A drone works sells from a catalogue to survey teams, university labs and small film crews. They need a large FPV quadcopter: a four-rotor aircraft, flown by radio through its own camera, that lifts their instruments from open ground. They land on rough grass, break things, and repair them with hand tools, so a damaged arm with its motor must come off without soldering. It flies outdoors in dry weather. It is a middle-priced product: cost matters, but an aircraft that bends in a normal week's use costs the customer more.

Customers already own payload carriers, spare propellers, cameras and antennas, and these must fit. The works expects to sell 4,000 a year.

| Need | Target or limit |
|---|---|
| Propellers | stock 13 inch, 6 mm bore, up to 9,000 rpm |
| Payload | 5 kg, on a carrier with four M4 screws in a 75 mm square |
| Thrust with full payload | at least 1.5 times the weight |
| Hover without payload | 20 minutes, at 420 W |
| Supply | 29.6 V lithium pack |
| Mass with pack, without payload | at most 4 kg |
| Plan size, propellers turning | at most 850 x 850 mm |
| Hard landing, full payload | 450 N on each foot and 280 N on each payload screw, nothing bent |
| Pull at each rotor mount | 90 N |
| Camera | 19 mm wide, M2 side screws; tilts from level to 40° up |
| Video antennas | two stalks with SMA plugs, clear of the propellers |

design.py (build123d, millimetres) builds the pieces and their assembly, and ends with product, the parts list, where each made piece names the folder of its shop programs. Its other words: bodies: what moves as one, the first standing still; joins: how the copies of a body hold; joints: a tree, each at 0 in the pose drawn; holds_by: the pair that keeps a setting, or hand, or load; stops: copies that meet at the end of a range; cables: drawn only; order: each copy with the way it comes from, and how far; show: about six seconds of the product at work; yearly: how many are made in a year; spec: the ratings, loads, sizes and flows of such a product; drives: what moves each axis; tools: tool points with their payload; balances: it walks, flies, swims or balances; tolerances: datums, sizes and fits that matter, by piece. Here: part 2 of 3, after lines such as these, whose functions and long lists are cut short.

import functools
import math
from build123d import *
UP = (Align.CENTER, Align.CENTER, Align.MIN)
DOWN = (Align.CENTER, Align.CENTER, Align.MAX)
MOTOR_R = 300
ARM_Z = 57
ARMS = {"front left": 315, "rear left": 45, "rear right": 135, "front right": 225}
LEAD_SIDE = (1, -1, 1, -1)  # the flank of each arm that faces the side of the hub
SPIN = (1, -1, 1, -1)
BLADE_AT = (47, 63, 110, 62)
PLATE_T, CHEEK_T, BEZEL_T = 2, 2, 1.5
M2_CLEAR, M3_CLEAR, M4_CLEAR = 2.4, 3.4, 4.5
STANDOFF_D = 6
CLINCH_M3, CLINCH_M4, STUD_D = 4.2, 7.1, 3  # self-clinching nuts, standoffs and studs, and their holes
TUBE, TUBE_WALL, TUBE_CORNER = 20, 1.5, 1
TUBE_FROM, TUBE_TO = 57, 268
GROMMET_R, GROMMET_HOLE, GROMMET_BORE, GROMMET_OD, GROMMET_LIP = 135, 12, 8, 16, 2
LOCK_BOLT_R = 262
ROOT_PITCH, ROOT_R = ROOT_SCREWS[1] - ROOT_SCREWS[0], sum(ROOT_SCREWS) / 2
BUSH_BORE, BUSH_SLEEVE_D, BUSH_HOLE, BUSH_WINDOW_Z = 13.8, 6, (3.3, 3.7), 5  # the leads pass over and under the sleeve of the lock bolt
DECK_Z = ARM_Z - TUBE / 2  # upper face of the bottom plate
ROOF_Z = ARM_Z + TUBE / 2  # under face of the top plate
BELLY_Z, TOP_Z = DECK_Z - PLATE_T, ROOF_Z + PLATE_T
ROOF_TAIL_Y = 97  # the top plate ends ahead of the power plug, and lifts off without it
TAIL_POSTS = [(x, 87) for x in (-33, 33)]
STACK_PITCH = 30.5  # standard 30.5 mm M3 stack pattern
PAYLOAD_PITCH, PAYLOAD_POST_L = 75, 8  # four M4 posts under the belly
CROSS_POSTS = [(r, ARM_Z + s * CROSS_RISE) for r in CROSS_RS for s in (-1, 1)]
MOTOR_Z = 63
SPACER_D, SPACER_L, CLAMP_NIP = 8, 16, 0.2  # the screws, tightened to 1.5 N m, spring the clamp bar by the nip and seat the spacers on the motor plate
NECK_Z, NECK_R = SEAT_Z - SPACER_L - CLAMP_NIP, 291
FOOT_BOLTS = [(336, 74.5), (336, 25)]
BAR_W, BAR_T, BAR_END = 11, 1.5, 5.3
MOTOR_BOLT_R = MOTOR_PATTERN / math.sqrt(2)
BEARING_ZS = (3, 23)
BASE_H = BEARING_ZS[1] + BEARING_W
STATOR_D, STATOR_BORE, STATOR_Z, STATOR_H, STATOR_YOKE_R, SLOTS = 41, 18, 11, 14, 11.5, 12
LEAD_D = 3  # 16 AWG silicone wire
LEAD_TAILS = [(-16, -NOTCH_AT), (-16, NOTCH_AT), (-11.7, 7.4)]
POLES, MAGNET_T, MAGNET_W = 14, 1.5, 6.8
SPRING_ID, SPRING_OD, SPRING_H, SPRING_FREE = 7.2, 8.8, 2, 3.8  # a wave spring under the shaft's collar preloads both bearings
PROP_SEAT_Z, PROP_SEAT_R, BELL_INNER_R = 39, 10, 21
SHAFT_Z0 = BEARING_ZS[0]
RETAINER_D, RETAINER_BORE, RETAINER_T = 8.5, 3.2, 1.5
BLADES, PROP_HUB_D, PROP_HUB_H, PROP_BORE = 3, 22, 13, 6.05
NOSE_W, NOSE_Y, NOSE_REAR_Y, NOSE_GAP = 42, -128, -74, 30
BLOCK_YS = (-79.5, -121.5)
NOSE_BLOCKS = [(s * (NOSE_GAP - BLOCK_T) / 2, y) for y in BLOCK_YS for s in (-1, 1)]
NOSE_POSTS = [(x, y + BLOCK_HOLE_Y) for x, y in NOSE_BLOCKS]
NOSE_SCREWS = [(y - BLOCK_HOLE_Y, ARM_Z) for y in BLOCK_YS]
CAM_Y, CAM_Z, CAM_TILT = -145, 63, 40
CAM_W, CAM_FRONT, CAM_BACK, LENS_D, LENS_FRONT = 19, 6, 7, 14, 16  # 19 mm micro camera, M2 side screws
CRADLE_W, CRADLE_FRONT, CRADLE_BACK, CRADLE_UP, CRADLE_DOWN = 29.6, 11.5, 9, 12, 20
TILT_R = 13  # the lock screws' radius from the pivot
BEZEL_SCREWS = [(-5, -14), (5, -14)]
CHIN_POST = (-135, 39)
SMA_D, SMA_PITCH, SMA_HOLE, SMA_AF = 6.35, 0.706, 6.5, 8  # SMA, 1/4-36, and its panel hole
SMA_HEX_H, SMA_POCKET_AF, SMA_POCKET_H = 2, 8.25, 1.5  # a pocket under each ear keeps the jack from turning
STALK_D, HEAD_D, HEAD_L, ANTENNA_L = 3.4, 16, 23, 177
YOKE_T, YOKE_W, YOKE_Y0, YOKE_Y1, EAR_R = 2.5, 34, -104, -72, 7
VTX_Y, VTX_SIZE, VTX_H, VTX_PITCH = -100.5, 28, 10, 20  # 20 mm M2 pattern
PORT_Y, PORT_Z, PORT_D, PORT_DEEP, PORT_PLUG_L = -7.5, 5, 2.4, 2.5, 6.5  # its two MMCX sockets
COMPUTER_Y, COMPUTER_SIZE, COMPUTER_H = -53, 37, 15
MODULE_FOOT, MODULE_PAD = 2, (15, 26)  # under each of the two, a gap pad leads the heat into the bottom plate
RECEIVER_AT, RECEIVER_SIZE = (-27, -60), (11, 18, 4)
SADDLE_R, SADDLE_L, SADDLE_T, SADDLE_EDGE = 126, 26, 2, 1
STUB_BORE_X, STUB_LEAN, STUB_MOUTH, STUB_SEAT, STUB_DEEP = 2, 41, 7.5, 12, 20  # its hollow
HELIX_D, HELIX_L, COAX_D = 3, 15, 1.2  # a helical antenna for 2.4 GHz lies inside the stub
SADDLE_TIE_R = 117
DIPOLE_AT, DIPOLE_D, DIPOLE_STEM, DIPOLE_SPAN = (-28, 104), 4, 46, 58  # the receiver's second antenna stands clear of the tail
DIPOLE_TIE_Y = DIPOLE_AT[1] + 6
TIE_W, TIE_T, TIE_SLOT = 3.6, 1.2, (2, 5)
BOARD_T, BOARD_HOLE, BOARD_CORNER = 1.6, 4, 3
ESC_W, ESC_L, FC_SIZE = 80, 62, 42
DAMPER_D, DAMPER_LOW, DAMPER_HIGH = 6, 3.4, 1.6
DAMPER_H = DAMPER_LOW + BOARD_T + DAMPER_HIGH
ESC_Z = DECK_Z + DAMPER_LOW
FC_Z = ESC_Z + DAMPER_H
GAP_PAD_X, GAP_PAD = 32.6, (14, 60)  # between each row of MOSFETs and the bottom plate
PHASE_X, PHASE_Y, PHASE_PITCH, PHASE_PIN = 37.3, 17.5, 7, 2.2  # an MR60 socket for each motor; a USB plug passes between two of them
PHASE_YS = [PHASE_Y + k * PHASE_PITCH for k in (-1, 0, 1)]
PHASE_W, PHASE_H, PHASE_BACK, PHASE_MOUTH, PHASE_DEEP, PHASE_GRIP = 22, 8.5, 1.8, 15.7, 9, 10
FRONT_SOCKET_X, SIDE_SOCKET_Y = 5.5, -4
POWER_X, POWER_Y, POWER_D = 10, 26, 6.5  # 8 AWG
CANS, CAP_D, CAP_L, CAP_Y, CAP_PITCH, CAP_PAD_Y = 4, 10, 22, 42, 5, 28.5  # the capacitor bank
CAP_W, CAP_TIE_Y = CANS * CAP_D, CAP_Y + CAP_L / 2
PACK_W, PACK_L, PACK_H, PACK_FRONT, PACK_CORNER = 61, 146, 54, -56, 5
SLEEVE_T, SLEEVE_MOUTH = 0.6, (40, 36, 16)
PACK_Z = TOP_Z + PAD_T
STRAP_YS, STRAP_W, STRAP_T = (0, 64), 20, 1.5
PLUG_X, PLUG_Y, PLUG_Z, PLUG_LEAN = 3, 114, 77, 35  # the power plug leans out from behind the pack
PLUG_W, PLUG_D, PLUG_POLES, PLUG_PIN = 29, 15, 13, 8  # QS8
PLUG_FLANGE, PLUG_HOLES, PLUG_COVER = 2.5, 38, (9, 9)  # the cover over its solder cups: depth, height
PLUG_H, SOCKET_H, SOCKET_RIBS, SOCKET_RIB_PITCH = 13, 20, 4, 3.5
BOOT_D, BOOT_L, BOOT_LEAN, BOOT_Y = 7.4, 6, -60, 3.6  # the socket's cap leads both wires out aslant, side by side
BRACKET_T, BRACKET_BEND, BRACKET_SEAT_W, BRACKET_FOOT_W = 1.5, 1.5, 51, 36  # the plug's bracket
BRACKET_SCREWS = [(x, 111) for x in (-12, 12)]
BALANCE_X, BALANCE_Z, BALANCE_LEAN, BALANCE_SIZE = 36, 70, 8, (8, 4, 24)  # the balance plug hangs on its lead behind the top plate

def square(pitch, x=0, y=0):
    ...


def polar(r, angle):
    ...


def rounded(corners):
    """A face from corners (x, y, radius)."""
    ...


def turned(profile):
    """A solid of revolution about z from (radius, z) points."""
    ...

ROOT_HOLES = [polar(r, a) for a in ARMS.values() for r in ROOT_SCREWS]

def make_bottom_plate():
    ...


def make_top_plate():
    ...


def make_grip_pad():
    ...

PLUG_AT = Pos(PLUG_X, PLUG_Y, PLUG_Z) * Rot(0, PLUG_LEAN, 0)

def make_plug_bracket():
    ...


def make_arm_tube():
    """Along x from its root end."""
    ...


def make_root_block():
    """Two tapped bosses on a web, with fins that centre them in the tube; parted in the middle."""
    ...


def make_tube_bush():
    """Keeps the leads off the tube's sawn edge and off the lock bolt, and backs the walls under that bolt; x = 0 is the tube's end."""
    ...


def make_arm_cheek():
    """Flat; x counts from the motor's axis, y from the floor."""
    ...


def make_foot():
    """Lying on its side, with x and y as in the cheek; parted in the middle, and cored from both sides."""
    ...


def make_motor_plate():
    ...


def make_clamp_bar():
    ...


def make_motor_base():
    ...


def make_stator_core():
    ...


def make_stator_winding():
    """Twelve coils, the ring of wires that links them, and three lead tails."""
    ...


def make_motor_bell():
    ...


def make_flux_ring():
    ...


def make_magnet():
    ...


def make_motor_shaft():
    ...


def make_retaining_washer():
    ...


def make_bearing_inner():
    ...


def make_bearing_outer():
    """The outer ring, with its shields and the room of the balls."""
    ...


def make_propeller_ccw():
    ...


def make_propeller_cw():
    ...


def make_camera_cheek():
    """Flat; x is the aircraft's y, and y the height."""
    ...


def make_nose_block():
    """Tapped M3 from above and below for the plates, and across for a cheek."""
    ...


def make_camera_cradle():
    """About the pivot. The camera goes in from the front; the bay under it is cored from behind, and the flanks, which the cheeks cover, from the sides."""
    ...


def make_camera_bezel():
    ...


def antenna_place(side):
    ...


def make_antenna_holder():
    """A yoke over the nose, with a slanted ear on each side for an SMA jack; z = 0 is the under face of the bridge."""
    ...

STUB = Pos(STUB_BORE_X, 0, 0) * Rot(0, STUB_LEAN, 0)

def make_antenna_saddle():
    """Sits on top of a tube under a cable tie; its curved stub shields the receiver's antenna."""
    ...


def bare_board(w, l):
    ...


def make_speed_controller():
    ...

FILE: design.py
def make_flight_controller():
    return bare_board(FC_SIZE, FC_SIZE)


# =============================== Bought parts ===============================
BUTTON_HEADS = {3: (5.7, 1.65, 2), 4: (7.6, 2.2, 2.5)}  # ISO 7380: across, high, key


def make_button_screw(d, length):
    across, high, key = BUTTON_HEADS[d]
    with BuildPart() as screw:
        with BuildSketch(Plane.XZ):
            with BuildLine():
                Polyline((0.2 * across, high), (0, high), (0, -length), (0.38 * d, -length), (d / 2, 0.12 * d - length), (d / 2, 0), (across / 2, 0), (across / 2, 0.15 * high))
                ThreePointArc((across / 2, 0.15 * high), (0.37 * across, 0.68 * high), (0.2 * across, high))
            make_face()
        revolve(axis=Axis.Z)
        with BuildSketch(Plane.XY.offset(high)):
            RegularPolygon(key / 2, 6, major_radius=False)
        extrude(amount=-0.65 * high, mode=Mode.SUBTRACT)
    return screw.part


def make_cap_screw(length):
    """ISO 4762 M2."""
    with BuildPart() as screw:
        add(turned([(0, -length), (0.76, -length), (1, 0.24 - length), (1, 0), (1.9, 0), (1.9, 1.8), (1.75, 2), (0, 2)]))
        with BuildSketch(Plane.XY.offset(2)):
            RegularPolygon(0.75, 6, major_radius=False)
        extrude(amount=-1.1, mode=Mode.SUBTRACT)
    return screw.part


def make_tapping_screw():
    """2.2 x 6.5, pan head."""
    with BuildPart() as screw:
        add(turned([(0, -6.5), (0.2, -6.5), (1.1, -4.74), (1.1, 0), (2.1, 0), (2.1, 1.06), (1.4, 1.83), (0, 1.83)]))
        with Locations((0, 0, 1.83)):
            Box(2.2, 0.5, 2, mode=Mode.SUBTRACT)
            Box(0.5, 2.2, 2, mode=Mode.SUBTRACT)
    return screw.part


def make_nut(d, flats, hexagon, height, flange=0):
    """A hexagon nut; what stands above the hexagon is its nylon insert."""
    with BuildPart() as nut:
        with BuildSketch():
            RegularPolygon(flats / 2, 6, major_radius=False)
        extrude(amount=hexagon)
        if height > hexagon:
            add(turned([(0, hexagon), (0.47 * flats, hexagon), (0.4 * flats, height), (0, height)]))
        if flange:
            add(turned([(0, 0), (flange / 2, 0), (flange / 2, 1), (0.48 * flats, 2), (0, 2)]))
        Hole(d / 2)
    return nut.part


def make_sleeve(outside, bore, length):
    with BuildPart() as sleeve:
        Cylinder(outside / 2, length, align=UP)
        chamfer(sleeve.edges().filter_by(GeomType.CIRCLE), 0.2)
        Hole(bore / 2)
    return sleeve.part


def make_insert():
    with BuildPart() as insert:
        Cylinder(2, 4, align=DOWN)
        Hole(1.5)
    return insert.part


def make_ring(outside, bore, length):
    """A wave spring at its working height, or a self-clinching standoff."""
    with BuildPart() as ring:
        Cylinder(outside / 2, length, align=UP)
        Hole(bore / 2)
    return ring.part


def make_stack_stud():
    """Self-clinching, M3 x 20."""
    with BuildPart() as stud:
        Cylinder(STUD_D / 2, 20, align=UP)
        chamfer(stud.edges().sort_by(Axis.Z)[-1], 0.36)
    return stud.part


def make_gap_pad(size, gap):
    """As squeezed."""
    with BuildPart() as pad:
        Box(*size, gap, align=UP)
    return pad.part


def make_grommet():
    with BuildPart() as grommet:
        with Locations((0, 0, GROMMET_LIP / 2), (0, 0, -TUBE_WALL - GROMMET_LIP / 2)):
            Cylinder(GROMMET_OD / 2, GROMMET_LIP)
        fillet(grommet.edges().filter_by(GeomType.CIRCLE), 0.8)
        Cylinder(GROMMET_HOLE / 2, TUBE_WALL, align=DOWN)
        Hole(GROMMET_BORE / 2)
    return grommet.part


def make_stack_damper():
    with BuildPart() as damper:
        Cylinder(DAMPER_D / 2, DAMPER_LOW, align=UP)
        Cylinder(BOARD_HOLE / 2, DAMPER_H, align=UP)
        with Locations((0, 0, DAMPER_H)):
            Cylinder(DAMPER_D / 2, DAMPER_HIGH, align=DOWN)
        Hole(1.5)
    return damper.part


def make_cable_tie(width, low, high, low_corner, high_corner):
    """Drawn tight about y, round a bundle of that width from z = low to high; the head lies below."""
    with BuildPart() as tie:
        with BuildSketch(Plane.XZ):
            for more, mode in ((TIE_T, Mode.ADD), (0, Mode.SUBTRACT)):
                x = width / 2 + more
                add(rounded([(-x, low - more, low_corner + more), (x, low - more, low_corner + more), (x, high + more, high_corner + more), (-x, high + more, high_corner + more)]), mode=mode)
        extrude(amount=TIE_W / 2, both=True)
        with Locations((0, 0, low)):
            Box(6.4, 6.2, 4.6, align=DOWN)
    return tie.part


def make_camera():
    with BuildPart() as camera:
        with BuildSketch(Plane.XZ.offset(-CAM_BACK)):
            RectangleRounded(CAM_W, CAM_W, 2)
        extrude(amount=CAM_BACK + CAM_FRONT)
        fillet(camera.faces().sort_by(Axis.Y)[-1].edges(), 1)
        with BuildSketch(Plane.XZ):
            Circle(LENS_D / 2)
        extrude(amount=LENS_FRONT)
        with Locations(Plane.XZ.offset(LENS_FRONT)):
            Hole(LENS_D / 2 - 1.5, 1.5)
        for side in (1, -1):
            with Locations(Plane((side * CAM_W / 2, 0, 0), z_dir=(side, 0, 0))):
                Hole(1, 3.5)  # M2
    return camera.part


def make_camera_lens():
    with BuildPart() as lens:
        with BuildSketch(Plane.XZ.offset(LENS_FRONT - 1.5)):
            Circle(LENS_D / 2 - 1.5)
        extrude(amount=1.2)
        chamfer(lens.edges().sort_by(Axis.Y)[0], 0.8)
    return lens.part


def finned_module(size, height, pitch, screw, fins):
    """A boxed board with a finned lid, on four tapped feet."""
    with BuildPart() as module:
        with Locations(square(pitch)):
            Cylinder(screw, MODULE_FOOT, align=UP)
        with BuildSketch(Plane.XY.offset(MODULE_FOOT)):
            RectangleRounded(size, size, 3)
        extrude(amount=height - MODULE_FOOT)
        with Locations((0, 0, height)):
            with GridLocations(size / (fins + 1), 0, fins, 1):
                Box(size / (2 * fins + 2), size, height / 4, align=DOWN, mode=Mode.SUBTRACT)
        with Locations(square(pitch)):
            Cylinder(screw / 2, 2.5 * screw, align=UP, mode=Mode.SUBTRACT)
    return module.part


def make_vision_computer():
    return finned_module(COMPUTER_SIZE, COMPUTER_H, STACK_PITCH, 3, 8)


def make_video_transmitter():
    with BuildPart() as transmitter:
        add(finned_module(VTX_SIZE, VTX_H, VTX_PITCH, 2, 6))
        for side in (1, -1):
            with Locations(Plane((side * VTX_SIZE / 2, PORT_Y, PORT_Z), z_dir=(side, 0, 0))):
                Hole(PORT_D / 2, PORT_DEEP)
    return transmitter.part


def make_pigtail_plug():
    """MMCX, right-angle; z = 0 is the mouth of its socket."""
    with BuildPart() as plug:
        Cylinder(PORT_D / 2, PORT_DEEP, align=DOWN)
        Box(3.5, 3.5, PORT_PLUG_L, align=UP)
    return plug.part


def make_receiver():
    with BuildPart() as receiver:
        Box(*RECEIVER_SIZE, align=UP)
        fillet(receiver.edges().filter_by(Axis.Z), 1)
    return receiver.part


def make_receiver_antenna():
    with BuildPart() as helix:
        Cylinder(HELIX_D / 2, HELIX_L, align=UP)
        fillet(helix.edges().sort_by(Axis.Z)[-1], 0.6)
    return helix.part


def make_tail_antenna():
    """A half-wave dipole across the end of its stem."""
    with BuildPart() as dipole:
        with BuildSketch(Plane.XZ):
            Circle(DIPOLE_D / 2)
        extrude(amount=-DIPOLE_STEM)
        with Locations((0, DIPOLE_STEM, 0)):
            Box(10, 7, DIPOLE_D + 2)
            Cylinder(1.5, DIPOLE_SPAN, rotation=(0, 90, 0))
    return dipole.part


def make_sma_jack():
    """Right-angle bulkhead jack; z = 0 is the upper face of its panel."""
    with BuildPart() as jack:
        with BuildSketch(Plane.XY.offset(-YOKE_T)):
            RegularPolygon(SMA_AF / 2, 6, major_radius=False, rotation=30)
        extrude(amount=-SMA_HEX_H)
        with Locations((0, 0, -YOKE_T)):
            Cylinder(SMA_D / 2, 10, align=UP)
            Box(5.5, 5.5, 7, align=DOWN)
    return jack.part


def make_antenna_plug():
    with BuildPart() as plug:
        with BuildSketch(Plane.XY.offset(3)):
            RegularPolygon(SMA_AF / 2, 6, major_radius=False)
        extrude(amount=7)
        add(turned([(0, 10), (3.6, 10), (3.6, 13), (2.4, 15), (0, 15)]))
        Cylinder(SMA_D / 2, 10 - YOKE_T, align=UP, mode=Mode.SUBTRACT)
    return plug.part


def make_video_antenna():
    with BuildPart() as antenna:
        with Locations((0, 0, ANTENNA_L)):
            Cylinder(HEAD_D / 2, HEAD_L, align=DOWN)
        fillet(antenna.edges().filter_by(GeomType.CIRCLE).sort_by(Axis.Z)[0], 7)
        fillet(antenna.edges().filter_by(GeomType.CIRCLE).sort_by(Axis.Z)[-1], 5.5)
        with Locations((0, 0, 15)):
            Cylinder(STALK_D / 2, ANTENNA_L - HEAD_L - 10, align=UP)
            Cylinder(STALK_D / 2 + 0.6, 14, align=UP)
    return antenna.part


def pack_body(inset):
    with BuildPart(mode=Mode.PRIVATE) as body:
        with BuildSketch(Plane.XZ.offset(-inset)):
            with Locations((0, PACK_H / 2)):
                RectangleRounded(PACK_W - 2 * inset, PACK_H - 2 * inset, PACK_CORNER - inset)
        extrude(amount=2 * inset - PACK_L)
        fillet(body.faces().filter_by(Axis.Y).edges(), 2.5 - inset)
    return body.part


def make_battery_cells():
    return pack_body(SLEEVE_T)


def make_battery_sleeve():
    """Shrink sleeve, open at both ends over the black end insulators."""
    with BuildPart() as sleeve:
        add(pack_body(0))
        add(pack_body(SLEEVE_T), mode=Mode.SUBTRACT)
        with BuildSketch(Plane.XZ):
            with Locations((0, PACK_H / 2)):
                RectangleRounded(*SLEEVE_MOUTH)
        extrude(amount=-PACK_L, mode=Mode.SUBTRACT)
    return sleeve.part


def make_battery_strap():
    """Round battery and top plate, doubled back through its buckle; z = 0 is the plate's under face."""
    top, x = PACK_Z + PACK_H - ROOF_Z, PACK_W / 2
    with BuildPart() as strap:
        with BuildSketch(Plane.XZ):
            t = STRAP_T
            add(rounded([(-x - t, -t, t), (x + t, -t, t), (x + t, 14, 0), (x + 2.6 * t, 17, 3), (x + 2.6 * t, top + 2.2 * t, PACK_CORNER + 2.6 * t), (0, top + 3 * t, 60), (-x - t, top + 1.4 * t, PACK_CORNER + t)]))
            add(rounded([(-x, 0, 0), (x, 0, 0), (x, top, PACK_CORNER), (-x, top, PACK_CORNER)]), mode=Mode.SUBTRACT)
        extrude(amount=STRAP_W / 2, both=True)
    return strap.part


def make_strap_buckle():
    with BuildPart() as buckle:
        with BuildSketch(Plane.YZ):
            RectangleRounded(STRAP_W + 4.4, 9, 3)
            RectangleRounded(STRAP_W + 0.4, 5, 1, mode=Mode.SUBTRACT)
        extrude(amount=2)
    return buckle.part


def keyed(width, depth, less=0):
    """The section of a plug: two of its corners are rounder, so that it goes in one way only."""
    x, y = width / 2 - less, depth / 2 - less
    return rounded([(-x, -y, 1), (x, -y, 4 - less), (x, y, 4 - less), (-x, y, 1)])


def make_power_plug():
    """QS8 panel plug; z = 0 is the under face of its flange."""
    with BuildPart() as plug:
        with BuildSketch():
            SlotOverall(PLUG_HOLES + 10, PLUG_D + 2)
        extrude(amount=PLUG_FLANGE)
        extrude(keyed(PLUG_W, PLUG_D), amount=PLUG_H)
        extrude(Pos(0, 0, PLUG_FLANGE) * keyed(PLUG_W, PLUG_D, 1), amount=PLUG_H, mode=Mode.SUBTRACT)
        with BuildSketch():
            RectangleRounded(PLUG_W - 4, PLUG_COVER[0], 2)
        extrude(amount=-PLUG_COVER[1])
        with GridLocations(PLUG_POLES, 0, 2, 1):
            Cylinder(PLUG_PIN / 2, PLUG_H - 1, align=UP)
        with GridLocations(PLUG_HOLES, 0, 2, 1):
            Hole(M3_CLEAR / 2)
    return plug.part


BOOTS = [Pos(s * PLUG_POLES / 2, -s * BOOT_Y, PLUG_H + SOCKET_H) * Rot(0, BOOT_LEAN, 0) for s in (1, -1)]  # plus, minus


def make_battery_socket():
    """With grip ribs on both flanks, and a boot for each lead."""
    with BuildPart() as socket:
        extrude(Pos(0, 0, PLUG_FLANGE) * keyed(PLUG_W, PLUG_D, 1.1), amount=PLUG_H - PLUG_FLANGE)
        extrude(Pos(0, 0, PLUG_H) * keyed(PLUG_W, PLUG_D), amount=SOCKET_H)
        with Locations(Plane.XZ * Pos(0, PLUG_H + SOCKET_H / 2)), GridLocations(PLUG_W, SOCKET_RIB_PITCH, 2, SOCKET_RIBS):
            Cylinder(SOCKET_RIB_PITCH / 4, PLUG_D + 2, mode=Mode.SUBTRACT)
        with Locations(BOOTS):
            Cylinder(BOOT_D / 2, 2 * BOOT_L)
        with GridLocations(PLUG_POLES, 0, 2, 1):
            Cylinder(PLUG_PIN / 2, PLUG_H, align=UP, mode=Mode.SUBTRACT)
    return socket.part


PHASE_FACE = Plane((PHASE_MOUTH, 0, PHASE_H / 2), x_dir=(0, 1, 0), z_dir=(1, 0, 0))  # the mouth of a motor's socket, from its middle pin on the board


def phase_pins():
    with BuildSketch(PHASE_FACE.offset(-1), mode=Mode.PRIVATE) as pins:
        with GridLocations(PHASE_PITCH, 0, 3, 1):
            Circle(1.75)
    return pins.sketch


def make_motor_socket():
    """MR60, right-angle, for a board."""
    with BuildPart() as socket:
        extrude(PHASE_FACE * keyed(PHASE_W, PHASE_H), amount=-PHASE_MOUTH - PHASE_BACK)
        extrude(PHASE_FACE * keyed(PHASE_W, PHASE_H, 0.9), amount=-PHASE_DEEP, mode=Mode.SUBTRACT)
        extrude(phase_pins(), amount=-PHASE_DEEP)
        with GridLocations(0, PHASE_PITCH, 1, 3):
            Cylinder(PHASE_PIN / 2, 2 * BOARD_T)
    return socket.part


def make_motor_plug():
    with BuildPart() as plug:
        extrude(PHASE_FACE * keyed(PHASE_W, PHASE_H), amount=PHASE_GRIP)
        extrude(PHASE_FACE * keyed(PHASE_W, PHASE_H, 1), amount=-PHASE_DEEP)
        extrude(phase_pins(), amount=-PHASE_DEEP, mode=Mode.SUBTRACT)
    return plug.part


def make_balance_plug():
    """Nine-way, 2.5 mm pitch, with its two guide ribs; the wires enter from -x."""
    with BuildPart() as plug:
        Box(*BALANCE_SIZE)
        with Locations((0, BALANCE_SIZE[1] / 2, 0)), Locations((0, 0, 8), (0, 0, -8)):
            Box(BALANCE_SIZE[0], 1.4, 1)
    return plug.part


def make_clinch_nut():
    """M3; z = 0 is the face of its sheet."""
    with BuildPart() as nut:
        Cylinder(3.15, 1.5, align=UP)
        Cylinder(CLINCH_M3 / 2, 0.9, align=DOWN)
        Hole(1.5)
    return nut.part


def make_capacitor():
    """Four cans side by side on a strip of board, in one sleeve."""
    with BuildPart() as capacitor:
        with BuildSketch(Plane.XZ):
            SlotOverall(CAP_W, CAP_D)
        extrude(amount=-CAP_L)
        fillet(capacitor.faces().filter_by(Axis.Y).edges(), 0.8)
    return capacitor.part


# =============================== Places ===============================
FLIP = Rot(180, 0, 0)
ARM_AT = [Rot(0, 0, a) for a in ARMS.values()]
MOTOR_AT = [arm * Pos(MOTOR_R, 0, MOTOR_Z) for arm in ARM_AT]
ROTOR_AT = [Pos(motor.position) * Rot(0, 0, a) for motor, a in zip(MOTOR_AT, BLADE_AT)]
CAMERA_AT = Pos(0, CAM_Y, CAM_Z)
SADDLE_AT = ARM_AT[3] * Pos(SADDLE_R, 0, ROOF_Z)
PLUG_SCREWS = [PLUG_AT * Pos(s * PLUG_HOLES / 2, 0, 0) for s in (-1, 1)]
BALANCE_AT = Pos(BALANCE_X, ROOF_TAIL_Y + BALANCE_SIZE[1], BALANCE_Z) * Rot(0, BALANCE_LEAN, 0)
ESC_TOP, FC_TOP = ESC_Z + BOARD_T, FC_Z + BOARD_T
CORNERS = [[math.copysign(1, v) for v in polar(1, a)] for a in ARMS.values()]
PHASE_AT = [Pos(sx * PHASE_X, sy * PHASE_Y, ESC_TOP) * Rot(0, 0, 90 - 90 * sx) for sx, sy in CORNERS]
FLANK = TUBE / 2 + CHEEK_T  # the outer face of an arm's cheek
NOSE_FLANK = NOSE_GAP / 2 + CHEEK_T


def across(r, w, z, side):
    """On an arm, with z pointing out of that flank."""
    return Pos(r, w, z) * Rot(-90 * side, 0, 0)


def sideways(x, y, z, side):
    return Pos(x, y, z) * Rot(0, 90 * side, 0)


if __name__ == "__main__":
    tube, root, cheek, foot, motor_plate, bar = make_arm_tube(), make_root_block(), make_arm_cheek(), make_foot(), make_motor_plate(), make_clamp_bar()
    base, core, winding, bell, ring, magnet, shaft, retainer = (make_motor_base(), make_stator_core(), make_stator_winding(), make_motor_bell(), make_flux_ring(), make_magnet(),
                                                                make_motor_shaft(), make_retaining_washer())
    inner, outer, ccw, cw = make_bearing_inner(), make_bearing_outer(), make_propeller_ccw(), make_propeller_cw()
    m3x6, m3x8, m3x10, m3x30 = (make_button_screw(3, n) for n in (6, 8, 10, 30))
    m4x8, m4x10, m4x25 = (make_button_screw(4, n) for n in (8, 10, 25))
    m2x6, m2x10, tapping, insert = make_cap_screw(6), make_cap_screw(10), make_tapping_screw(), make_insert()
    lock_nut, prop_nut, sma_nut = make_nut(3, 5.5, 2.4, 4), make_nut(6, 10, 5.7, 7.5, 14), make_nut(SMA_D, SMA_AF, 2, 2)
    standoff, spacer, grommet, damper = make_sleeve(STANDOFF_D, 3, TUBE), make_sleeve(SPACER_D, 4.3, SPACER_L), make_grommet(), make_stack_damper()
    camera_cheek, jack, antenna_plug, antenna, strap, buckle = make_camera_cheek(), make_sma_jack(), make_antenna_plug(), make_video_antenna(), make_battery_strap(), make_strap_buckle()
    bush, block, spring, stud = make_tube_bush(), make_nose_block(), make_ring(SPRING_OD, SPRING_ID, SPRING_H), make_stack_stud()
    payload_post, clinch_nut = make_ring(CLINCH_M4, 4, PAYLOAD_POST_L), make_clinch_nut()
    motor_socket, motor_plug, pigtail_plug = make_motor_socket(), make_motor_plug(), make_pigtail_plug()
    gap_pad, module_pad = make_gap_pad(GAP_PAD, DAMPER_LOW), make_gap_pad(MODULE_PAD, MODULE_FOOT)
    ARM_BOLTS = [(LOCK_BOLT_R, ARM_Z), *FOOT_BOLTS]
    assembly = Compound(children=[
        Pos(0, 0, BELLY_Z) * make_bottom_plate(),  # Bottom plate-1
        Pos(0, 0, ROOF_Z) * make_top_plate(),  # Top plate-1
        Pos(0, 0, TOP_Z) * make_grip_pad(),  # Grip pad-1
        *[Pos(x, y, DECK_Z) * FLIP * payload_post for x, y in square(PAYLOAD_PITCH)],  # Payload post
        Pos(0, 0, 0) * make_plug_bracket(),  # Plug bracket-1
        *[Pos(x, y, DECK_Z + BRACKET_T) * clinch_nut for x, y in BRACKET_SCREWS],  # Bracket nut
        *[place * Pos(0, 0, -BRACKET_T) * FLIP * clinch_nut for place in PLUG_SCREWS],  # Bracket nut
        *[Pos(x, y, DECK_Z) * standoff for x, y in TAIL_POSTS],  # Hub standoff
        *[Pos(x, y, ARM_Z) * block for x, y in NOSE_BLOCKS],  # Nose block
        *[Pos(x, y, BELLY_Z) * FLIP * m3x8 for x, y in NOSE_POSTS + TAIL_POSTS + square(STACK_PITCH, 0, COMPUTER_Y) + BRACKET_SCREWS],  # Belly screw, thread lock
        *[Pos(x, y, TOP_Z) * m3x8 for x, y in NOSE_POSTS[2:] + TAIL_POSTS],  # Roof screw, thread lock
        *[Pos(x, y, TOP_Z + YOKE_T) * m3x10 for x, y in NOSE_POSTS[:2]],  # Holder screw, thread lock
        *[place * Pos(0, 0, PLUG_FLANGE) * m3x8 for place in PLUG_SCREWS],  # Plug screw, thread lock
        *[arm * Pos(TUBE_FROM, 0, ARM_Z) * Rot(90 - 90 * side, 0, 0) * tube for arm, side in zip(ARM_AT, LEAD_SIDE)],  # Arm tube
        *[arm * Pos(ROOT_R, 0, ARM_Z) * root for arm in ARM_AT],  # Root block
        *[Pos(x, y, BELLY_Z) * FLIP * m4x10 for x, y in ROOT_HOLES],  # Lower root screw, thread lock
        *[Pos(x, y, TOP_Z) * m4x10 for x, y in ROOT_HOLES],  # Upper root screw, thread lock
        *[arm * across(GROMMET_R, side * TUBE / 2, ARM_Z, side) * grommet for arm, side in zip(ARM_AT, LEAD_SIDE)],  # Lead grommet
        *[arm * Pos(MOTOR_R, w, 0) * Rot(90, 0, 0) * cheek for arm in ARM_AT for w in (-TUBE / 2, FLANK)],  # Arm cheek
        *[arm * across(r, -TUBE / 2, z, 1) * standoff for arm in ARM_AT for r, z in CROSS_POSTS],  # Cross standoff
        *[arm * Pos(TUBE_TO, 0, ARM_Z) * bush for arm in ARM_AT],  # Tube bush
        *[arm * across(r, s * FLANK, z, s) * m3x8 for arm in ARM_AT for s in (-1, 1) for r, z in CROSS_POSTS],  # Cheek screw, thread lock
        *[arm * across(r, s * -FLANK, z, -s) * m3x30 for arm, s in zip(ARM_AT, LEAD_SIDE) for r, z in ARM_BOLTS],  # Cheek bolt
        *[arm * across(r, s * FLANK, z, s) * lock_nut for arm, s in zip(ARM_AT, LEAD_SIDE) for r, z in ARM_BOLTS],  # Cheek nut
        *[arm * Pos(MOTOR_R, 0, 0) * Rot(90, 0, 0) * foot for arm in ARM_AT],  # Foot
        *[motor * Pos(0, 0, -PLATE_T) * motor_plate for motor in MOTOR_AT],  # Motor plate
        *[arm * Pos(MOTOR_R, 0, NECK_Z - BAR_T) * bar for arm in ARM_AT],  # Clamp bar
        *[arm * Pos(MOTOR_R, s * MOTOR_BOLT_R, NECK_Z) * spacer for arm in ARM_AT for s in (-1, 1)],  # Clamp spacer
        *[arm * Pos(MOTOR_R, s * MOTOR_BOLT_R, NECK_Z - BAR_T) * FLIP * m4x25 for arm in ARM_AT for s in (-1, 1)],  # Clamp screw, thread lock
        *[motor * Pos(s * MOTOR_BOLT_R, 0, -PLATE_T) * FLIP * m4x8 for motor in MOTOR_AT for s in (-1, 1)],  # Motor screw, thread lock
        *[motor * base for motor in MOTOR_AT],  # Motor base
        *[motor * core for motor in MOTOR_AT],  # Motor stator core
        *[motor * winding for motor in MOTOR_AT],  # Motor winding
        *[motor * Pos(0, 0, z) * outer for motor in MOTOR_AT for z in BEARING_ZS],  # Bearing outer ring
        *[rotor * Pos(0, 0, z) * inner for rotor in ROTOR_AT for z in BEARING_ZS],  # Bearing inner ring
        *[rotor * Pos(0, 0, BASE_H) * spring for rotor in ROTOR_AT],  # Bearing wave spring
        *[rotor * shaft for rotor in ROTOR_AT],  # Motor shaft
        *[rotor * bell for rotor in ROTOR_AT],  # Motor bell
        *[rotor * ring for rotor in ROTOR_AT],  # Rotor flux ring
        *[rotor * Rot(0, 0, k * 360 / POLES) * magnet for rotor in ROTOR_AT for k in range(0, POLES, 2)],  # Rotor magnet, north
        *[rotor * Rot(0, 0, k * 360 / POLES) * magnet for rotor in ROTOR_AT for k in range(1, POLES, 2)],  # Rotor magnet, south
        *[rotor * Pos(0, 0, SHAFT_Z0 - RETAINER_T) * retainer for rotor in ROTOR_AT],  # Retaining washer
        *[rotor * Pos(0, 0, SHAFT_Z0 - RETAINER_T) * FLIP * m3x6 for rotor in ROTOR_AT],  # Shaft screw, thread lock

        *[rotor * Pos(0, 0, PROP_SEAT_Z) * ccw for rotor, spin in zip(ROTOR_AT, SPIN) if spin > 0],  # Propeller CCW
        *[rotor * Pos(0, 0, PROP_SEAT_Z) * cw for rotor, spin in zip(ROTOR_AT, SPIN) if spin < 0],  # Propeller CW
        *[rotor * Pos(0, 0, PROP_SEAT_Z + PROP_HUB_H) * prop_nut for rotor in ROTOR_AT],  # Shaft lock nut
        Pos(0, 0, ESC_Z) * make_speed_controller(),  # Speed controller-1
        *[Pos(s * GAP_PAD_X, 0, DECK_Z) * gap_pad for s in (-1, 1)],  # Controller thermal pad
        *[place * motor_socket for place in PHASE_AT],  # Motor socket
        *[place * motor_plug for place in PHASE_AT],  # Motor plug
        Pos(0, 0, FC_Z) * make_flight_controller(),  # Flight controller-1
        *[Pos(x, y, DECK_Z + k * DAMPER_H) * damper for k in (0, 1) for x, y in square(STACK_PITCH)],  # Stack grommet
        *[Pos(x, y, BELLY_Z) * stud for x, y in square(STACK_PITCH)],  # Stack stud
        *[Pos(x, y, DECK_Z + 2 * DAMPER_H) * lock_nut for x, y in square(STACK_PITCH)],  # Stack nut
        Pos(0, CAP_Y, DECK_Z + CAP_D / 2) * make_capacitor(),  # Capacitor-1
        Pos(0, CAP_TIE_Y, DECK_Z) * FLIP * make_cable_tie(CAP_W, -CAP_D, PLATE_T, CAP_D / 2 - 0.05, 0),  # Capacitor tie-1
        Pos(0, COMPUTER_Y, DECK_Z) * make_vision_computer(),  # Vision computer-1
        Pos(0, VTX_Y, DECK_Z) * make_video_transmitter(),  # Video transmitter-1
        *[Pos(x, y, BELLY_Z) * FLIP * m2x6 for x, y in square(VTX_PITCH, 0, VTX_Y)],  # Transmitter screw, thread lock
        *[Pos(0, y, DECK_Z) * module_pad for y in (COMPUTER_Y, VTX_Y)],  # Module thermal pad
        *[sideways(s * VTX_SIZE / 2, VTX_Y + PORT_Y, DECK_Z + PORT_Z, s) * pigtail_plug for s in (-1, 1)],  # Pigtail plug
        Pos(*RECEIVER_AT, DECK_Z) * make_receiver(),  # Receiver-1
        SADDLE_AT * make_antenna_saddle(),  # Antenna saddle-1
        SADDLE_AT * STUB * Pos(0, 0, STUB_DEEP - HELIX_L) * make_receiver_antenna(),  # Receiver antenna-1
        ARM_AT[3] * Pos(SADDLE_TIE_R, 0, DECK_Z) * Rot(0, 0, 90) * make_cable_tie(TUBE, 0, TUBE + SADDLE_T, TUBE_CORNER, 1),  # Saddle tie-1
        Pos(*DIPOLE_AT, DECK_Z + DIPOLE_D / 2) * make_tail_antenna(),  # Tail antenna-1
        Pos(DIPOLE_AT[0], DIPOLE_TIE_Y, DECK_Z) * FLIP * make_cable_tie(DIPOLE_D, -DIPOLE_D, PLATE_T, DIPOLE_D / 2 - 0.05, 0),  # Tail tie-1
        *[Pos(x, 0, 0) * Plane.YZ.location * camera_cheek for x in (-NOSE_FLANK, NOSE_GAP / 2)],  # Camera cheek
        *[sideways(s * NOSE_FLANK, y, z, s) * m3x8 for s in (-1, 1) for y, z in NOSE_SCREWS],  # Nose screw, thread lock
        sideways(-NOSE_GAP / 2, *CHIN_POST, 1) * make_sleeve(STANDOFF_D, 3, NOSE_GAP),  # Chin standoff-1
        *[sideways(s * NOSE_FLANK, *CHIN_POST, s) * m3x8 for s in (-1, 1)],  # Chin screw, thread lock
        CAMERA_AT * make_camera_cradle(),  # Camera cradle-1
        CAMERA_AT * make_camera(),  # Camera-1
        CAMERA_AT * make_camera_lens(),  # Camera lens-1
        CAMERA_AT * Plane.XZ.offset(CRADLE_FRONT).location * make_camera_bezel(),  # Camera bezel-1
        *[CAMERA_AT * Plane.XZ.offset(CRADLE_FRONT + BEZEL_T).location * Pos(x, z) * tapping for x, z in BEZEL_SCREWS],  # Bezel screw
        *[sideways(s * CRADLE_W / 2, CAM_Y, CAM_Z - TILT_R, s) * insert for s in (-1, 1)],  # Cradle insert
        *[sideways(s * NOSE_FLANK, CAM_Y, CAM_Z - TILT_R, s) * m3x6 for s in (-1, 1)],  # Tilt lock screw, nylon patch
        *[sideways(s * NOSE_FLANK, CAM_Y, CAM_Z, s) * m2x10 for s in (-1, 1)],  # Pivot screw, nylon patch
        Pos(0, 0, TOP_Z) * make_antenna_holder(),  # Antenna holder-1
        *[antenna_place(s) * jack for s in (-1, 1)],  # Antenna jack
        *[antenna_place(s) * sma_nut for s in (-1, 1)],  # Jack nut
        *[antenna_place(s) * antenna_plug for s in (-1, 1)],  # Antenna plug
        *[antenna_place(s) * antenna for s in (-1, 1)],  # Video antenna
        Pos(0, PACK_FRONT, PACK_Z) * make_battery_cells(),  # Battery-1
        Pos(0, PACK_FRONT, PACK_Z) * make_battery_sleeve(),  # Battery sleeve-1
        BALANCE_AT * make_balance_plug(),  # Balance plug-1
        *[Pos(0, y, ROOF_Z) * strap for y in STRAP_YS],  # Battery strap
        *[Pos(PACK_W / 2 + STRAP_T, y, ROOF_Z + 9.5) * buckle for y in STRAP_YS],  # Strap buckle
        PLUG_AT * make_power_plug(),  # Power plug-1
        PLUG_AT * make_battery_socket(),  # Battery socket-1
    ])


# =============================== Cables ===============================
def run(d, finish, corners, radius=None):
    """A cable on the frame through corners, each rounded to 3.2 diameters or to the radius given."""
    points, through = [Vector(c) for c in corners], []
    ways = [(b - a).normalized() for a, b in zip(points, points[1:])]
    stops = [(points[0], ways[0])]
    for point, before, after in zip(points[1:], ways, ways[1:]):
        lead = (radius or 3.2 * d) * math.tan(math.radians(before.get_angle(after)) / 2)
        stops += [(point - before * lead, before), (point + after * lead, after)]
    for point, way in stops + [(points[-1], ways[-1])]:
        if not through or (point - Vector(through[-1][1])).length > 0.8:
            through.append(["frame", [round(v, 2) for v in point], [round(v, 3) for v in way]])
    return {"d": d, "finish": finish, "through": through}


def flat_lead(cores, corners, across=None, radius=None):
    """The cores of a 1 mm pitch plug, side by side; across is their spacing at each corner."""
    colours, steps = cores.split(), [Vector(v) for v in across or [(1, 0, 0)] * len(corners)]
    return [run(0.9, f"{colour} plastic", [Vector(c) + step * (k - (len(colours) - 1) / 2) for c, step in zip(corners, steps)], radius) for k, colour in enumerate(colours)]


def on(place, *point):
    return tuple((place * Pos(*point)).position)


def phase_lead(i, k):
    """From its plug at the hub's side, through grommet, tube and bush, and up through the motor plate. k = 0 is the pin nearest the middle."""
    arm, side, (sx, sy) = ARM_AT[i], LEAD_SIDE[i], CORNERS[i]
    dr, dz, w = ((1.7, -1, -1.4), (0, 1.9, -3.9), (-1.7, -1, -6.4))[k]  # its place in the grommet, and across the tube
    rank = (2 - k, k)[side < 0]
    (tail_r, tail_w), plug_x, plug_z = LEAD_TAILS[rank], PHASE_X + PHASE_MOUTH + PHASE_GRIP, ESC_TOP + PHASE_H / 2
    mouth_w, mouth_z = math.copysign(5, tail_w), ARM_Z + (1, 1, -1)[rank] * BUSH_WINDOW_Z
    rise = [(MOTOR_R + tail_r, tail_w, mouth_z), (MOTOR_R + tail_r, tail_w, MOTOR_Z + 0.4)] if rank == 2 else [(TUBE_TO + 10, tail_w, MOTOR_Z + 1), (MOTOR_R + tail_r, tail_w, MOTOR_Z + 1.5)]
    return run(LEAD_D, "black rubber", [
        (sx * plug_x, sy * PHASE_YS[k], plug_z), (sx * (plug_x + 7), sy * PHASE_YS[k], plug_z), (sx * (88 - 1.5 * k), sy * (PHASE_YS[0] + 3.8 * k), ARM_Z + dz),
        *[on(arm, *corner) for corner in [(GROMMET_R + dr, side * (28 - 2 * k), ARM_Z + dz), (GROMMET_R + dr, side * w, ARM_Z + dz), (GROMMET_R + 30, side * w, ARM_Z + dz),
                                          (LOCK_BOLT_R - 25, mouth_w, mouth_z), (TUBE_TO + 4, mouth_w, mouth_z), *rise]]])


RED_LEAD = "#7d2024 plastic"
SOCKET_Z = 1.5  # the middle of a 1 mm pitch socket above its board
FC_EDGE, PACK_BACK = FC_SIZE / 2, PACK_FRONT + PACK_L
CUPS = [on(PLUG_AT, s * PLUG_POLES / 2, -1.5, -PLUG_COVER[1]) for s in (1, -1)]  # plus, minus
POWER_Z, OVER_Z, CAP_LEAD_Z, PACK_TOP = DECK_Z + CAP_D + TIE_T + POWER_D / 2 + 0.2, ROOF_Z - 2.5, ESC_TOP + LEAD_D / 2, PACK_Z + PACK_H
camera_lead = flat_lead("red black yellow", [(-3, NOSE_Y + 6, CAM_Z - 2), (-3, VTX_Y, CAM_Z - 1), (-3, BLOCK_YS[0], DECK_Z + 10), (-3, COMPUTER_Y - COMPUTER_SIZE / 2, DECK_Z + 10)])
for x, core in zip((-1, 0, 1), camera_lead):
    core["through"].insert(0, ["camera", [x, CAM_Y + CAM_BACK, CAM_Z], [0, 1, 0]])
cables = [
    *[phase_lead(i, k) for i in range(4) for k in range(3)],
    *[run(POWER_D, colour, [(s * POWER_X, POWER_Y, ESC_TOP + POWER_D / 2), (s * POWER_X, CAP_Y - 2, POWER_Z), (s * POWER_X, CAP_Y + CAP_L + 5, POWER_Z), dip, cup])
      for s, dip, cup, colour in zip((1, -1), ((0, ROOF_TAIL_Y + 2, DECK_Z + 8), (-16, ROOF_TAIL_Y + 5, DECK_Z + 11)), CUPS, (RED_LEAD, "black rubber"))],
    *[run(POWER_D, colour, [(out, PACK_BACK, PACK_TOP - low), (out + 1, PLUG_Y + back, PACK_TOP - 3), on(PLUG_AT * boot, 0, 0, rise), on(PLUG_AT * boot, 0, 0, BOOT_L)], radius=3 * POWER_D)
      for boot, out, low, back, rise, colour in zip(BOOTS, (-17, -25), (7, 9), (-5, 3), (26, 20), (RED_LEAD, "black rubber"))],  # a loop, so that the socket can be pulled
    *[run(LEAD_D, colour, [(s * CAP_PITCH / 2, CAP_Y, CAP_LEAD_Z), (s * CAP_PITCH / 2, CAP_PAD_Y, CAP_LEAD_Z)]) for s, colour in ((1, RED_LEAD), (-1, "black rubber"))],
    *flat_lead("yellow green white white white white black red", [(0, FC_EDGE - 1, ESC_TOP + SOCKET_Z), (0, FC_EDGE + 4, ESC_TOP + SOCKET_Z), (0, FC_EDGE + 4, FC_TOP + SOCKET_Z), (0, FC_EDGE, FC_TOP + SOCKET_Z)], radius=3.2),
    *flat_lead("red black yellow white black", [(FRONT_SOCKET_X, -FC_EDGE, FC_TOP + SOCKET_Z), (FRONT_SOCKET_X, -FC_EDGE - 4, FC_TOP + SOCKET_Z), (3, COMPUTER_Y + COMPUTER_SIZE / 2 + 1, OVER_Z), (3, NOSE_REAR_Y + 1, OVER_Z), (3, NOSE_REAR_Y - 6, DECK_Z + 6), (3, VTX_Y + VTX_SIZE / 2, DECK_Z + 6)]),
    *flat_lead("red black white green yellow black", [(-FRONT_SOCKET_X, -FC_EDGE, FC_TOP + SOCKET_Z), (-FRONT_SOCKET_X, -FC_EDGE - 4, FC_TOP + SOCKET_Z), (-FRONT_SOCKET_X, COMPUTER_Y + COMPUTER_SIZE / 2 + 4, DECK_Z + 10), (-FRONT_SOCKET_X, COMPUTER_Y + COMPUTER_SIZE / 2, DECK_Z + 10)]),
    *camera_lead,
    *flat_lead("red black white green", [(-FC_EDGE, SIDE_SOCKET_Y, FC_TOP + SOCKET_Z), (-27, SIDE_SOCKET_Y, FC_TOP + SOCKET_Z), (-27, -34, FC_TOP + SOCKET_Z), (RECEIVER_AT[0], -44, DECK_Z + 2), (RECEIVER_AT[0], RECEIVER_AT[1] + RECEIVER_SIZE[1] / 2, DECK_Z + 2)],
               [(0, -1, 0), (1, -1, 0), *[(1, 0, 0)] * 3]),
    run(COAX_D, "black rubber", [(RECEIVER_AT[0], RECEIVER_AT[1] - RECEIVER_SIZE[1] / 2, DECK_Z + 2), (RECEIVER_AT[0], -75, DECK_Z + 2), on(ARM_AT[3], 92, 13, ARM_Z), on(ARM_AT[3], SADDLE_R - 4, 13, ARM_Z + 3),
                              on(SADDLE_AT * STUB, 0, 13, 1), on(SADDLE_AT * STUB, 0, 0, 1), on(SADDLE_AT * STUB, 0, 0, STUB_DEEP - HELIX_L)]),
    run(COAX_D, "black rubber", [(RECEIVER_AT[0] + 4, RECEIVER_AT[1] + RECEIVER_SIZE[1] / 2, DECK_Z + 2), (RECEIVER_AT[0] + 4, -45, DECK_Z + 2), (-23.5, -33, ROOF_Z - 4), (-23.5, CAP_Y + CAP_L, ROOF_Z - 4),
                              (DIPOLE_AT[0], DIPOLE_AT[1] - 8, DECK_Z + DIPOLE_D / 2), (*DIPOLE_AT, DECK_Z + DIPOLE_D / 2)]),
    *[run(COAX_D, "black rubber", [on(antenna_place(s), 0, 2.75, -7.3), on(antenna_place(s), 0, 16, -7.3), (s * (NOSE_FLANK + 2), BLOCK_YS[0] - 1, DECK_Z + 2), (s * (NOSE_FLANK + 2), VTX_Y, DECK_Z + PORT_Z),
                                (s * (NOSE_FLANK + 2), VTX_Y + PORT_Y + 1.75, DECK_Z + PORT_Z)]) for s in (-1, 1)],
    *flat_lead("red" + " black" * 8, [(14, PACK_BACK - SLEEVE_T, PACK_Z + 16), (14, ROOF_TAIL_Y + 2, PACK_Z + 16), on(BALANCE_AT, -13, 0, 0), on(BALANCE_AT, -BALANCE_SIZE[0] / 2, 0, 0)],
               [(-0.7, 0, -0.8), (-0.7, 0, -0.8), (-0.9, 0, -2), (-0.35, 0, -2.5)]),
]


# =============================== Product ===============================
def of(name, each, i):
    """The copies of a piece that belong to arm i."""
    return [f"{name}-{each * i + k + 1}" for k in range(each)]


def some(name, first, last):
    return [f"{name}-{k}" for k in range(first, last + 1)]


def put(copies, way=None, travel=30):
    step = {"put": [copies] if isinstance(copies, str) else copies}
    return step | {"from": [round(v, 5) for v in way], "travel": travel} if way else step


ABOVE, BELOW, AHEAD, LEFT, RIGHT = (0, 0, 1), (0, 0, -1), (0, -1, 0), (1, 0, 0), (-1, 0, 0)
PROPS = [f"Propeller {'CCW' if spin > 0 else 'CW'}-{i // 2 + 1}" for i, spin in enumerate(SPIN)]
MAGNETS = {f"Rotor magnet, {pole}": pole for pole in ("north", "south")}


def arm_steps(i):
    n, side, arm = i + 1, LEAD_SIDE[i], ARM_AT[i]
    flank = {s: on(arm, 0, s, 0) for s in (-1, 1)}
    cheeks, screws = of("Arm cheek", 2, i), of("Cheek screw, thread lock", 8, i)
    bearings = list(zip(of("Bearing outer ring", 2, i), of("Bearing inner ring", 2, i)))
    return [
        {"group": f"stator {n}", "steps": [put(f"Motor base-{n}"), put(list(bearings[0]), BELOW), put(list(bearings[1]), ABOVE), put([f"Motor stator core-{n}", f"Motor winding-{n}"], ABOVE, 40)]},
        {"group": f"rotor {n}", "steps": [put(f"Motor bell-{n}"), put(f"Motor shaft-{n}", BELOW, 45), put(f"Rotor flux ring-{n}", BELOW), *[put(of(name, POLES // 2, i), BELOW) for name in MAGNETS]]},
        # the rotor is now balanced to G6.3 (0.5 g mm), with epoxy putty inside the bell
        {"group": f"motor {n}", "steps": [put(f"@stator {n}"), put(f"Bearing wave spring-{n}", ABOVE), put(f"@rotor {n}", ABOVE, 40), put(f"Retaining washer-{n}", BELOW), put(f"Shaft screw, thread lock-{n}", BELOW),
                                          put(f"Motor plate-{n}", BELOW), put(of("Motor screw, thread lock", 2, i), BELOW)]},
        {"group": f"tube {n}", "steps": [put(f"Arm tube-{n}"), put(f"Root block-{n}", on(arm, -1, 0, 0), 60), put(f"Lead grommet-{n}", flank[side], 10), put(f"Tube bush-{n}", on(arm, 1, 0, 0), 15)]},
        {"group": f"clamp {n}", "steps": [put(f"Clamp bar-{n}"), put(of("Clamp screw, thread lock", 2, i), BELOW, 40), put(of("Clamp spacer", 2, i), ABOVE)]},
        {"group": f"arm {n}", "steps": [put(cheeks[0]), put(of("Cross standoff", 4, i), flank[1]), put(screws[:4], flank[-1]), put(f"Foot-{n}", flank[1]), put(f"@tube {n}", flank[1]),
                                        put(cheeks[1], flank[1]), put(screws[4:], flank[1]), put(of("Cheek bolt", 3, i), flank[-side], 40), put(of("Cheek nut", 3, i), flank[side]),
                                        put(f"@motor {n}", ABOVE, 40), put(f"@clamp {n}", BELOW, 70)]},
        # a draw wire pulls the motor's leads through bush, tube and grommet, and they get their plug on the bench: an arm is changed without soldering
    ]


def up_from(place):
    return tuple(Vector(on(place, 0, 0, 1)) - place.position)


def up_antenna(side):
    return up_from(antenna_place(side))


# Power plug and capacitors are soldered to the speed controller's leads, and the flat leads are plugged in, while the hub is open; leads have no steps
order = [
    *[step for i in range(4) for step in arm_steps(i)],
    {"group": "speed controller", "steps": [put("Speed controller-1"), put(some("Motor socket", 1, 4), ABOVE, 10), put(some("Stack grommet", 1, 4), BELOW, 10)]},
    {"group": "flight controller", "steps": [put("Flight controller-1"), put(some("Stack grommet", 5, 8), BELOW, 10)]},
    {"group": "camera", "steps": [put("Camera cradle-1"), put("Cradle insert-1", RIGHT), put("Cradle insert-2", LEFT), put(["Camera-1", "Camera lens-1"], AHEAD), put("Camera bezel-1", AHEAD), put(some("Bezel screw", 1, 2), AHEAD)]},
    *[{"group": f"cheek {k}", "steps": [put(f"Camera cheek-{k}"), put([f"Nose block-{k}", f"Nose block-{k + 2}"], inside), put(of("Nose screw, thread lock", 2, k - 1), outside)]}
      for k, inside, outside in ((1, LEFT, RIGHT), (2, RIGHT, LEFT))],
    {"group": "nose", "steps": [put("@cheek 1"), put("Chin standoff-1", LEFT), put("Chin screw, thread lock-1", RIGHT), put("@cheek 2", LEFT), put("Chin screw, thread lock-2", LEFT)]},
    {"group": "antenna holder", "steps": [put("Antenna holder-1"), *[step for k, s in ((1, -1), (2, 1))
                                                                    for step in (put(f"Antenna jack-{k}", tuple(-Vector(up_antenna(s))), 12), put(f"Jack nut-{k}", up_antenna(s), 20))]]},
    {"group": "plug bracket", "steps": [put("Plug bracket-1"), put(some("Bracket nut", 1, 2), ABOVE, 4), put(some("Bracket nut", 3, 4), up_from(PLUG_AT * FLIP), 4)]},
    {"group": "stub", "steps": [put("Antenna saddle-1"), put("Receiver antenna-1", up_from(SADDLE_AT * STUB * FLIP))]},
    put("Bottom plate-1"), put(some("Payload post", 1, 4), ABOVE), put(some("Stack stud", 1, 4), BELOW),
    put(some("Controller thermal pad", 1, 2) + some("Module thermal pad", 1, 2), ABOVE),
    put("Video transmitter-1", ABOVE), put(some("Transmitter screw, thread lock", 1, 4), BELOW),
    put("@nose", ABOVE, 40), put(some("Belly screw, thread lock", 1, 4), BELOW), put(some("Hub standoff", 1, 2), ABOVE), put(some("Belly screw, thread lock", 5, 6), BELOW),
    put("Vision computer-1", ABOVE), put(some("Belly screw, thread lock", 7, 10), BELOW), put("Receiver-1", ABOVE), put("@plug bracket", ABOVE), put(some("Belly screw, thread lock", 11, 12), BELOW),
    put("@speed controller", ABOVE), put("Capacitor-1", ABOVE), put("Capacitor tie-1") | {"in_place": "tied"}, put("Power plug-1", up_from(PLUG_AT)), put(some("Plug screw, thread lock", 1, 2), up_from(PLUG_AT)),
    put("@flight controller", ABOVE), put(some("Stack nut", 1, 4), ABOVE), put("Tail antenna-1", ABOVE), put("Tail tie-1") | {"in_place": "tied"},
    *[step for i in range(4) for step in (put(f"@arm {i + 1}", ABOVE), put(of("Lower root screw, thread lock", 2, i), BELOW), put(f"Motor plug-{i + 1}", (CORNERS[i][0], 0, 0), 15))],
    put("@camera", ABOVE, 40), put(["Pivot screw, nylon patch-1", "Tilt lock screw, nylon patch-1"], RIGHT), put(["Pivot screw, nylon patch-2", "Tilt lock screw, nylon patch-2"], LEFT),
    put("@stub", ABOVE), put("Saddle tie-1") | {"in_place": "tied"},
    put("Top plate-1", ABOVE), put(some("Upper root screw, thread lock", 1, 8) + some("Roof screw, thread lock", 1, 4), ABOVE),
    put("@antenna holder", ABOVE, 40), put(some("Holder screw, thread lock", 1, 2), ABOVE), put("Pigtail plug-1", RIGHT, 10), put("Pigtail plug-2", LEFT, 10),
    put("Grip pad-1", ABOVE), put(["Battery-1", "Battery sleeve-1", "Balance plug-1"], ABOVE, 60),
    put(some("Strap buckle", 1, 2), LEFT), *[put(f"Battery strap-{k}") | {"in_place": "threaded"} for k in (1, 2)],  # each buckle comes sewn to its strap
    *[put([f"Antenna plug-{k}", f"Video antenna-{k}"], up_antenna(s), 20) for k, s in ((1, -1), (2, 1))],
    put(PROPS, ABOVE, 40), put(some("Shaft lock nut", 1, 4), ABOVE), put("Battery socket-1", up_from(PLUG_AT), 15),
]


def made(folder, material, finish, **more):
    return {"folder": folder, "material": material, "finish": finish, **more}


def unit(name, material, finish, grams, **more):
    return {"bought": name, "material": material, "finish": finish, "grams": grams, **more}


def thread(male, d, pitch, start, end):
    return {"male": male, "d": d, "pitch": pitch, "from": list(start), "to": list(end)}


def screw(size, finish="blackened steel"):
    return {"bought": size, "finish": finish}


def standoff_of(length, grams):
    return unit(f"aluminium round spacer M3 x {length}, threaded, outside 6", "aluminium", "black anodised", grams, threads=[thread(False, 3, 0.5, (0, 0, 0), (0, 0, length))])


LAMINATE, NYLON, ANODISED = "phenolic laminate", "#17181d plastic", "black anodised"
ALLOY, HARD_ALLOY, SOFT_ALLOY, CAST_ALLOY = "aluminium 6061-T6", "aluminium 7075-T6", "aluminium 5052-H32", "aluminium A380"
SPRING_STRIP, FILLED_NYLON = "stainless spring steel 301", "PA6-GF30"
STATOR = "wound brushless outrunner stator 4114, 12 slots, 380 KV, 48 A, sensorless"
PACK = "lithium polymer battery pack 8S 29.6 V 6 Ah 35C, with balance lead, and a 200 A 58 V fuse in the plus lead under its end insulator"
ANTENNA = "5.8 GHz circular polarised stalk antenna, SMA plug"
STRAP = "hook-and-loop battery strap 20 x 350, with buckle"
CAMERA = "FPV low-light camera 19 mm, 5 V 1 W"
pieces = {
    "Bottom plate": made("bottom_plate", ALLOY, ANODISED),
    "Top plate": made("top_plate", ALLOY, ANODISED),
    "Arm cheek": made("arm_cheek", HARD_ALLOY, ANODISED),
    "Motor plate": made("motor_plate", HARD_ALLOY, ANODISED),
    "Clamp bar": made("clamp_bar", SPRING_STRIP, "blackened steel"),
    "Camera cheek": made("camera_cheek", ALLOY, ANODISED),
    "Nose block": made("nose_block", ALLOY, ANODISED),
    "Camera bezel": made("camera_bezel", LAMINATE, NYLON),
    "Grip pad": made("grip_pad", "rubber EPDM", "black rubber"),
    "Arm tube": made("arm_tube", ALLOY, ANODISED),
    "Root block": made("root_block", CAST_ALLOY, "aluminium"),
    "Plug bracket": made("plug_bracket", SOFT_ALLOY, ANODISED),
    "Tube bush": made("tube_bush", FILLED_NYLON, NYLON),
    "Foot": made("foot", FILLED_NYLON, NYLON),
    "Camera cradle": made("camera_cradle", FILLED_NYLON, NYLON),
    "Antenna holder": made("antenna_holder", FILLED_NYLON, NYLON),
    "Antenna saddle": made("antenna_saddle", "PA6", NYLON),
    "Motor base": made("motor_base", ALLOY, ANODISED),
    "Motor bell": made("motor_bell", ALLOY, ANODISED),
    "Rotor flux ring": made("flux_ring", "mild steel S235", "black paint"),
    "Motor shaft": made("motor_shaft", "stainless steel 420", "stainless steel"),
    "Retaining washer": made("retaining_washer", "stainless steel 304", "stainless steel"),
    "Propeller CCW": made("propeller_ccw", FILLED_NYLON, "#303136 plastic"),
    "Propeller CW": made("propeller_cw", FILLED_NYLON, "#303136 plastic"),
    "Speed controller": made("speed_controller", "FR4", "black plastic"),
    "Flight controller": made("flight_controller", "FR4", "black plastic"),
    "Motor stator core": unit(STATOR, "silicon steel", "grey paint", 63),
    "Motor winding": unit(STATOR, "copper", "copper", 45),
    **{name: unit(f"neodymium arc magnet N48SH, {STATOR_H} x {MAGNET_W} x {MAGNET_T}, {pole} pole inside", "neodymium", "nickel", 1.1) for name, pole in MAGNETS.items()},
    "Bearing outer ring": {"bought": "BEARING 696"},
    "Bearing inner ring": {"bought": "BEARING 696"},
    "Bearing wave spring": unit(f"crest-to-crest wave spring {SPRING_ID} x {SPRING_OD}, free length {SPRING_FREE}, 18 N at {SPRING_H}", "stainless steel", "stainless steel", 0.1),
    "Shaft lock nut": unit("flanged nylon-insert lock nut M6, DIN 6926", "aluminium", ANODISED, 1.5, threads=[thread(False, 6, 1, (0, 0, 0), (0, 0, 7.5))]),
    "Hub standoff": standoff_of(TUBE, 1.21),
    "Cross standoff": standoff_of(TUBE, 1.21),
    "Chin standoff": standoff_of(NOSE_GAP, 1.8),
    "Clamp spacer": unit(f"aluminium round spacer M4 x {SPACER_L}, plain, outside 8, length within 0.05", "aluminium", ANODISED, 1.55),
    "Payload post": screw(f"STANDOFF M4x{PAYLOAD_POST_L}"),
    "Bracket nut": screw("CLINCH M3", "zinc steel"),
    "Stack stud": screw("STUD M3x20", "zinc steel"),
    "Controller thermal pad": unit("soft silicone thermal gap pad 6 W/mK, 14 x 60 x 3.5", "silicone", "grey rubber", 9),
    "Module thermal pad": unit("soft silicone thermal gap pad 6 W/mK, 15 x 26 x 2.5", "silicone", "grey rubber", 3),
    "Lead grommet": unit("rubber grommet for a 12 mm hole, 12 x 8, 1.5 mm panel", "rubber", "black rubber", 0.91, flexible=True),
    "Stack grommet": unit("silicone anti-vibration grommet M3, for a 4 mm hole in a 1.6 mm board", "silicone", "yellow rubber", 0.13, flexible=True),
    **{name: unit("cable tie 3.6 x 140, nylon, 180 N", "pa66", "black plastic", 0.5, flexible=True) for name in ("Capacitor tie", "Saddle tie", "Tail tie")},
    **{f"{name} screw, thread lock": screw("ISO7380 M3x8") for name in ("Belly", "Roof", "Cheek", "Chin", "Nose", "Plug")},
    "Holder screw, thread lock": screw("ISO7380 M3x10"),
    "Lower root screw, thread lock": screw("ISO7380 M4x10"),
    "Upper root screw, thread lock": screw("ISO7380 M4x10", "zinc steel"),
    "Clamp screw, thread lock": screw("ISO7380 M4x25"),
    "Motor screw, thread lock": screw("ISO7380 M4x8"),
    "Shaft screw, thread lock": screw("ISO7380 M3x6"),
    "Tilt lock screw, nylon patch": screw("ISO7380 M3x6"),
    "Cheek bolt": screw("ISO7380 M3x30", "zinc steel"),
    "Cheek nut": screw("ISO10511 M3"),
    "Stack nut": screw("ISO10511 M3", "zinc steel"),
    "Transmitter screw, thread lock": screw("ISO4762 M2x6"),
    "Pivot screw, nylon patch": screw("ISO4762 M2x10"),
    "Bezel screw": screw("TAPPING 2.2x6.5", "zinc steel"),
    "Cradle insert": {"bought": "INSERT M3x4"},
    "Camera": unit(CAMERA, "ABS", "black plastic", 8, threads=[thread(False, 2, 0.4, (s * CAM_W / 2, 0, 0), (s * (CAM_W / 2 - 3.5), 0, 0)) for s in (-1, 1)]),
    "Camera lens": unit(CAMERA, "glass", "#12302e plastic", 1),
    "Vision computer": unit("vision computer module 37 x 37 with heat sink and its own regulator, 12 to 36 V 4 W", "aluminium", ANODISED, 40,
                            threads=[thread(False, 3, 0.5, (x, y, 0), (x, y, 7.5)) for x, y in square(STACK_PITCH)]),
    "Video transmitter": unit("5.8 GHz video transmitter 28 x 28, two antenna ports, 9 V 5 W", "aluminium", "red anodised", 15,
                              threads=[thread(False, 2, 0.4, (x, y, 0), (x, y, 5)) for x, y in square(VTX_PITCH)]),
    "Receiver": unit("2.4 GHz control receiver in shrink sleeve, two antenna ports, 5 V 0.5 W", "FR4", "black plastic", 2),
    "Receiver antenna": unit(f"2.4 GHz helical antenna, {HELIX_D} x {HELIX_L}, with coaxial lead", "PVC", "black plastic", 1),
    "Tail antenna": unit("2.4 GHz half-wave T dipole antenna, 58 mm, with coaxial lead", "PVC", "black plastic", 2),
    "Pigtail plug": unit("MMCX right-angle crimp plug", "brass", "gold", 0.6),
    "Antenna jack": unit("SMA right-angle bulkhead jack with pigtail", "brass", "gold", 4, threads=[thread(True, SMA_D, SMA_PITCH, (0, 0, -YOKE_T), (0, 0, 10 - YOKE_T))]),
    "Jack nut": unit("SMA panel nut 1/4-36", "brass", "gold", 0.4, threads=[thread(False, SMA_D, SMA_PITCH, (0, 0, 0), (0, 0, 2))]),
    "Antenna plug": unit(ANTENNA, "brass", "gold", 3, threads=[thread(False, SMA_D, SMA_PITCH, (0, 0, 3), (0, 0, 10 - YOKE_T))]),
    "Video antenna": unit(ANTENNA, "PC", "#24252b plastic", 9),
    "Battery": unit(PACK, "lithium polymer cells", "#101116 plastic", 995),
    "Battery sleeve": unit(PACK, "PVC", "#3c43ad plastic", 12),
    "Balance plug": unit(PACK, "PA6", "#1c1c20 plastic", 1),
    "Battery socket": unit("QS8 anti-spark battery socket with angled cap, 110 A lasting, 300 A peak", "PA6", "#1c1c20 plastic", 24),
    "Power plug": unit("QS8 panel plug, 110 A lasting, 300 A peak", "PA6", "#1c1c20 plastic", 20),
    "Motor socket": unit("MR60 three-pole right-angle board socket, 30 A lasting, 60 A peak", "PA6", "#1c1c20 plastic", 4.5),
    "Motor plug": unit("MR60 three-pole cable plug, 30 A lasting, 60 A peak", "PA6", "#1c1c20 plastic", 4.5),
    "Capacitor": unit("polymer capacitor bank 4 x 470 uF 50 V, 14 A ripple, sleeved, with leads", "aluminium", "black plastic", 13),
    "Battery strap": unit(STRAP, "fabric", "#1e1f22 fabric", 6),
    "Strap buckle": unit(STRAP, "steel", "blackened steel", 1.7),
}

ROTORS = [f"{name} rotor" for name in ARMS]
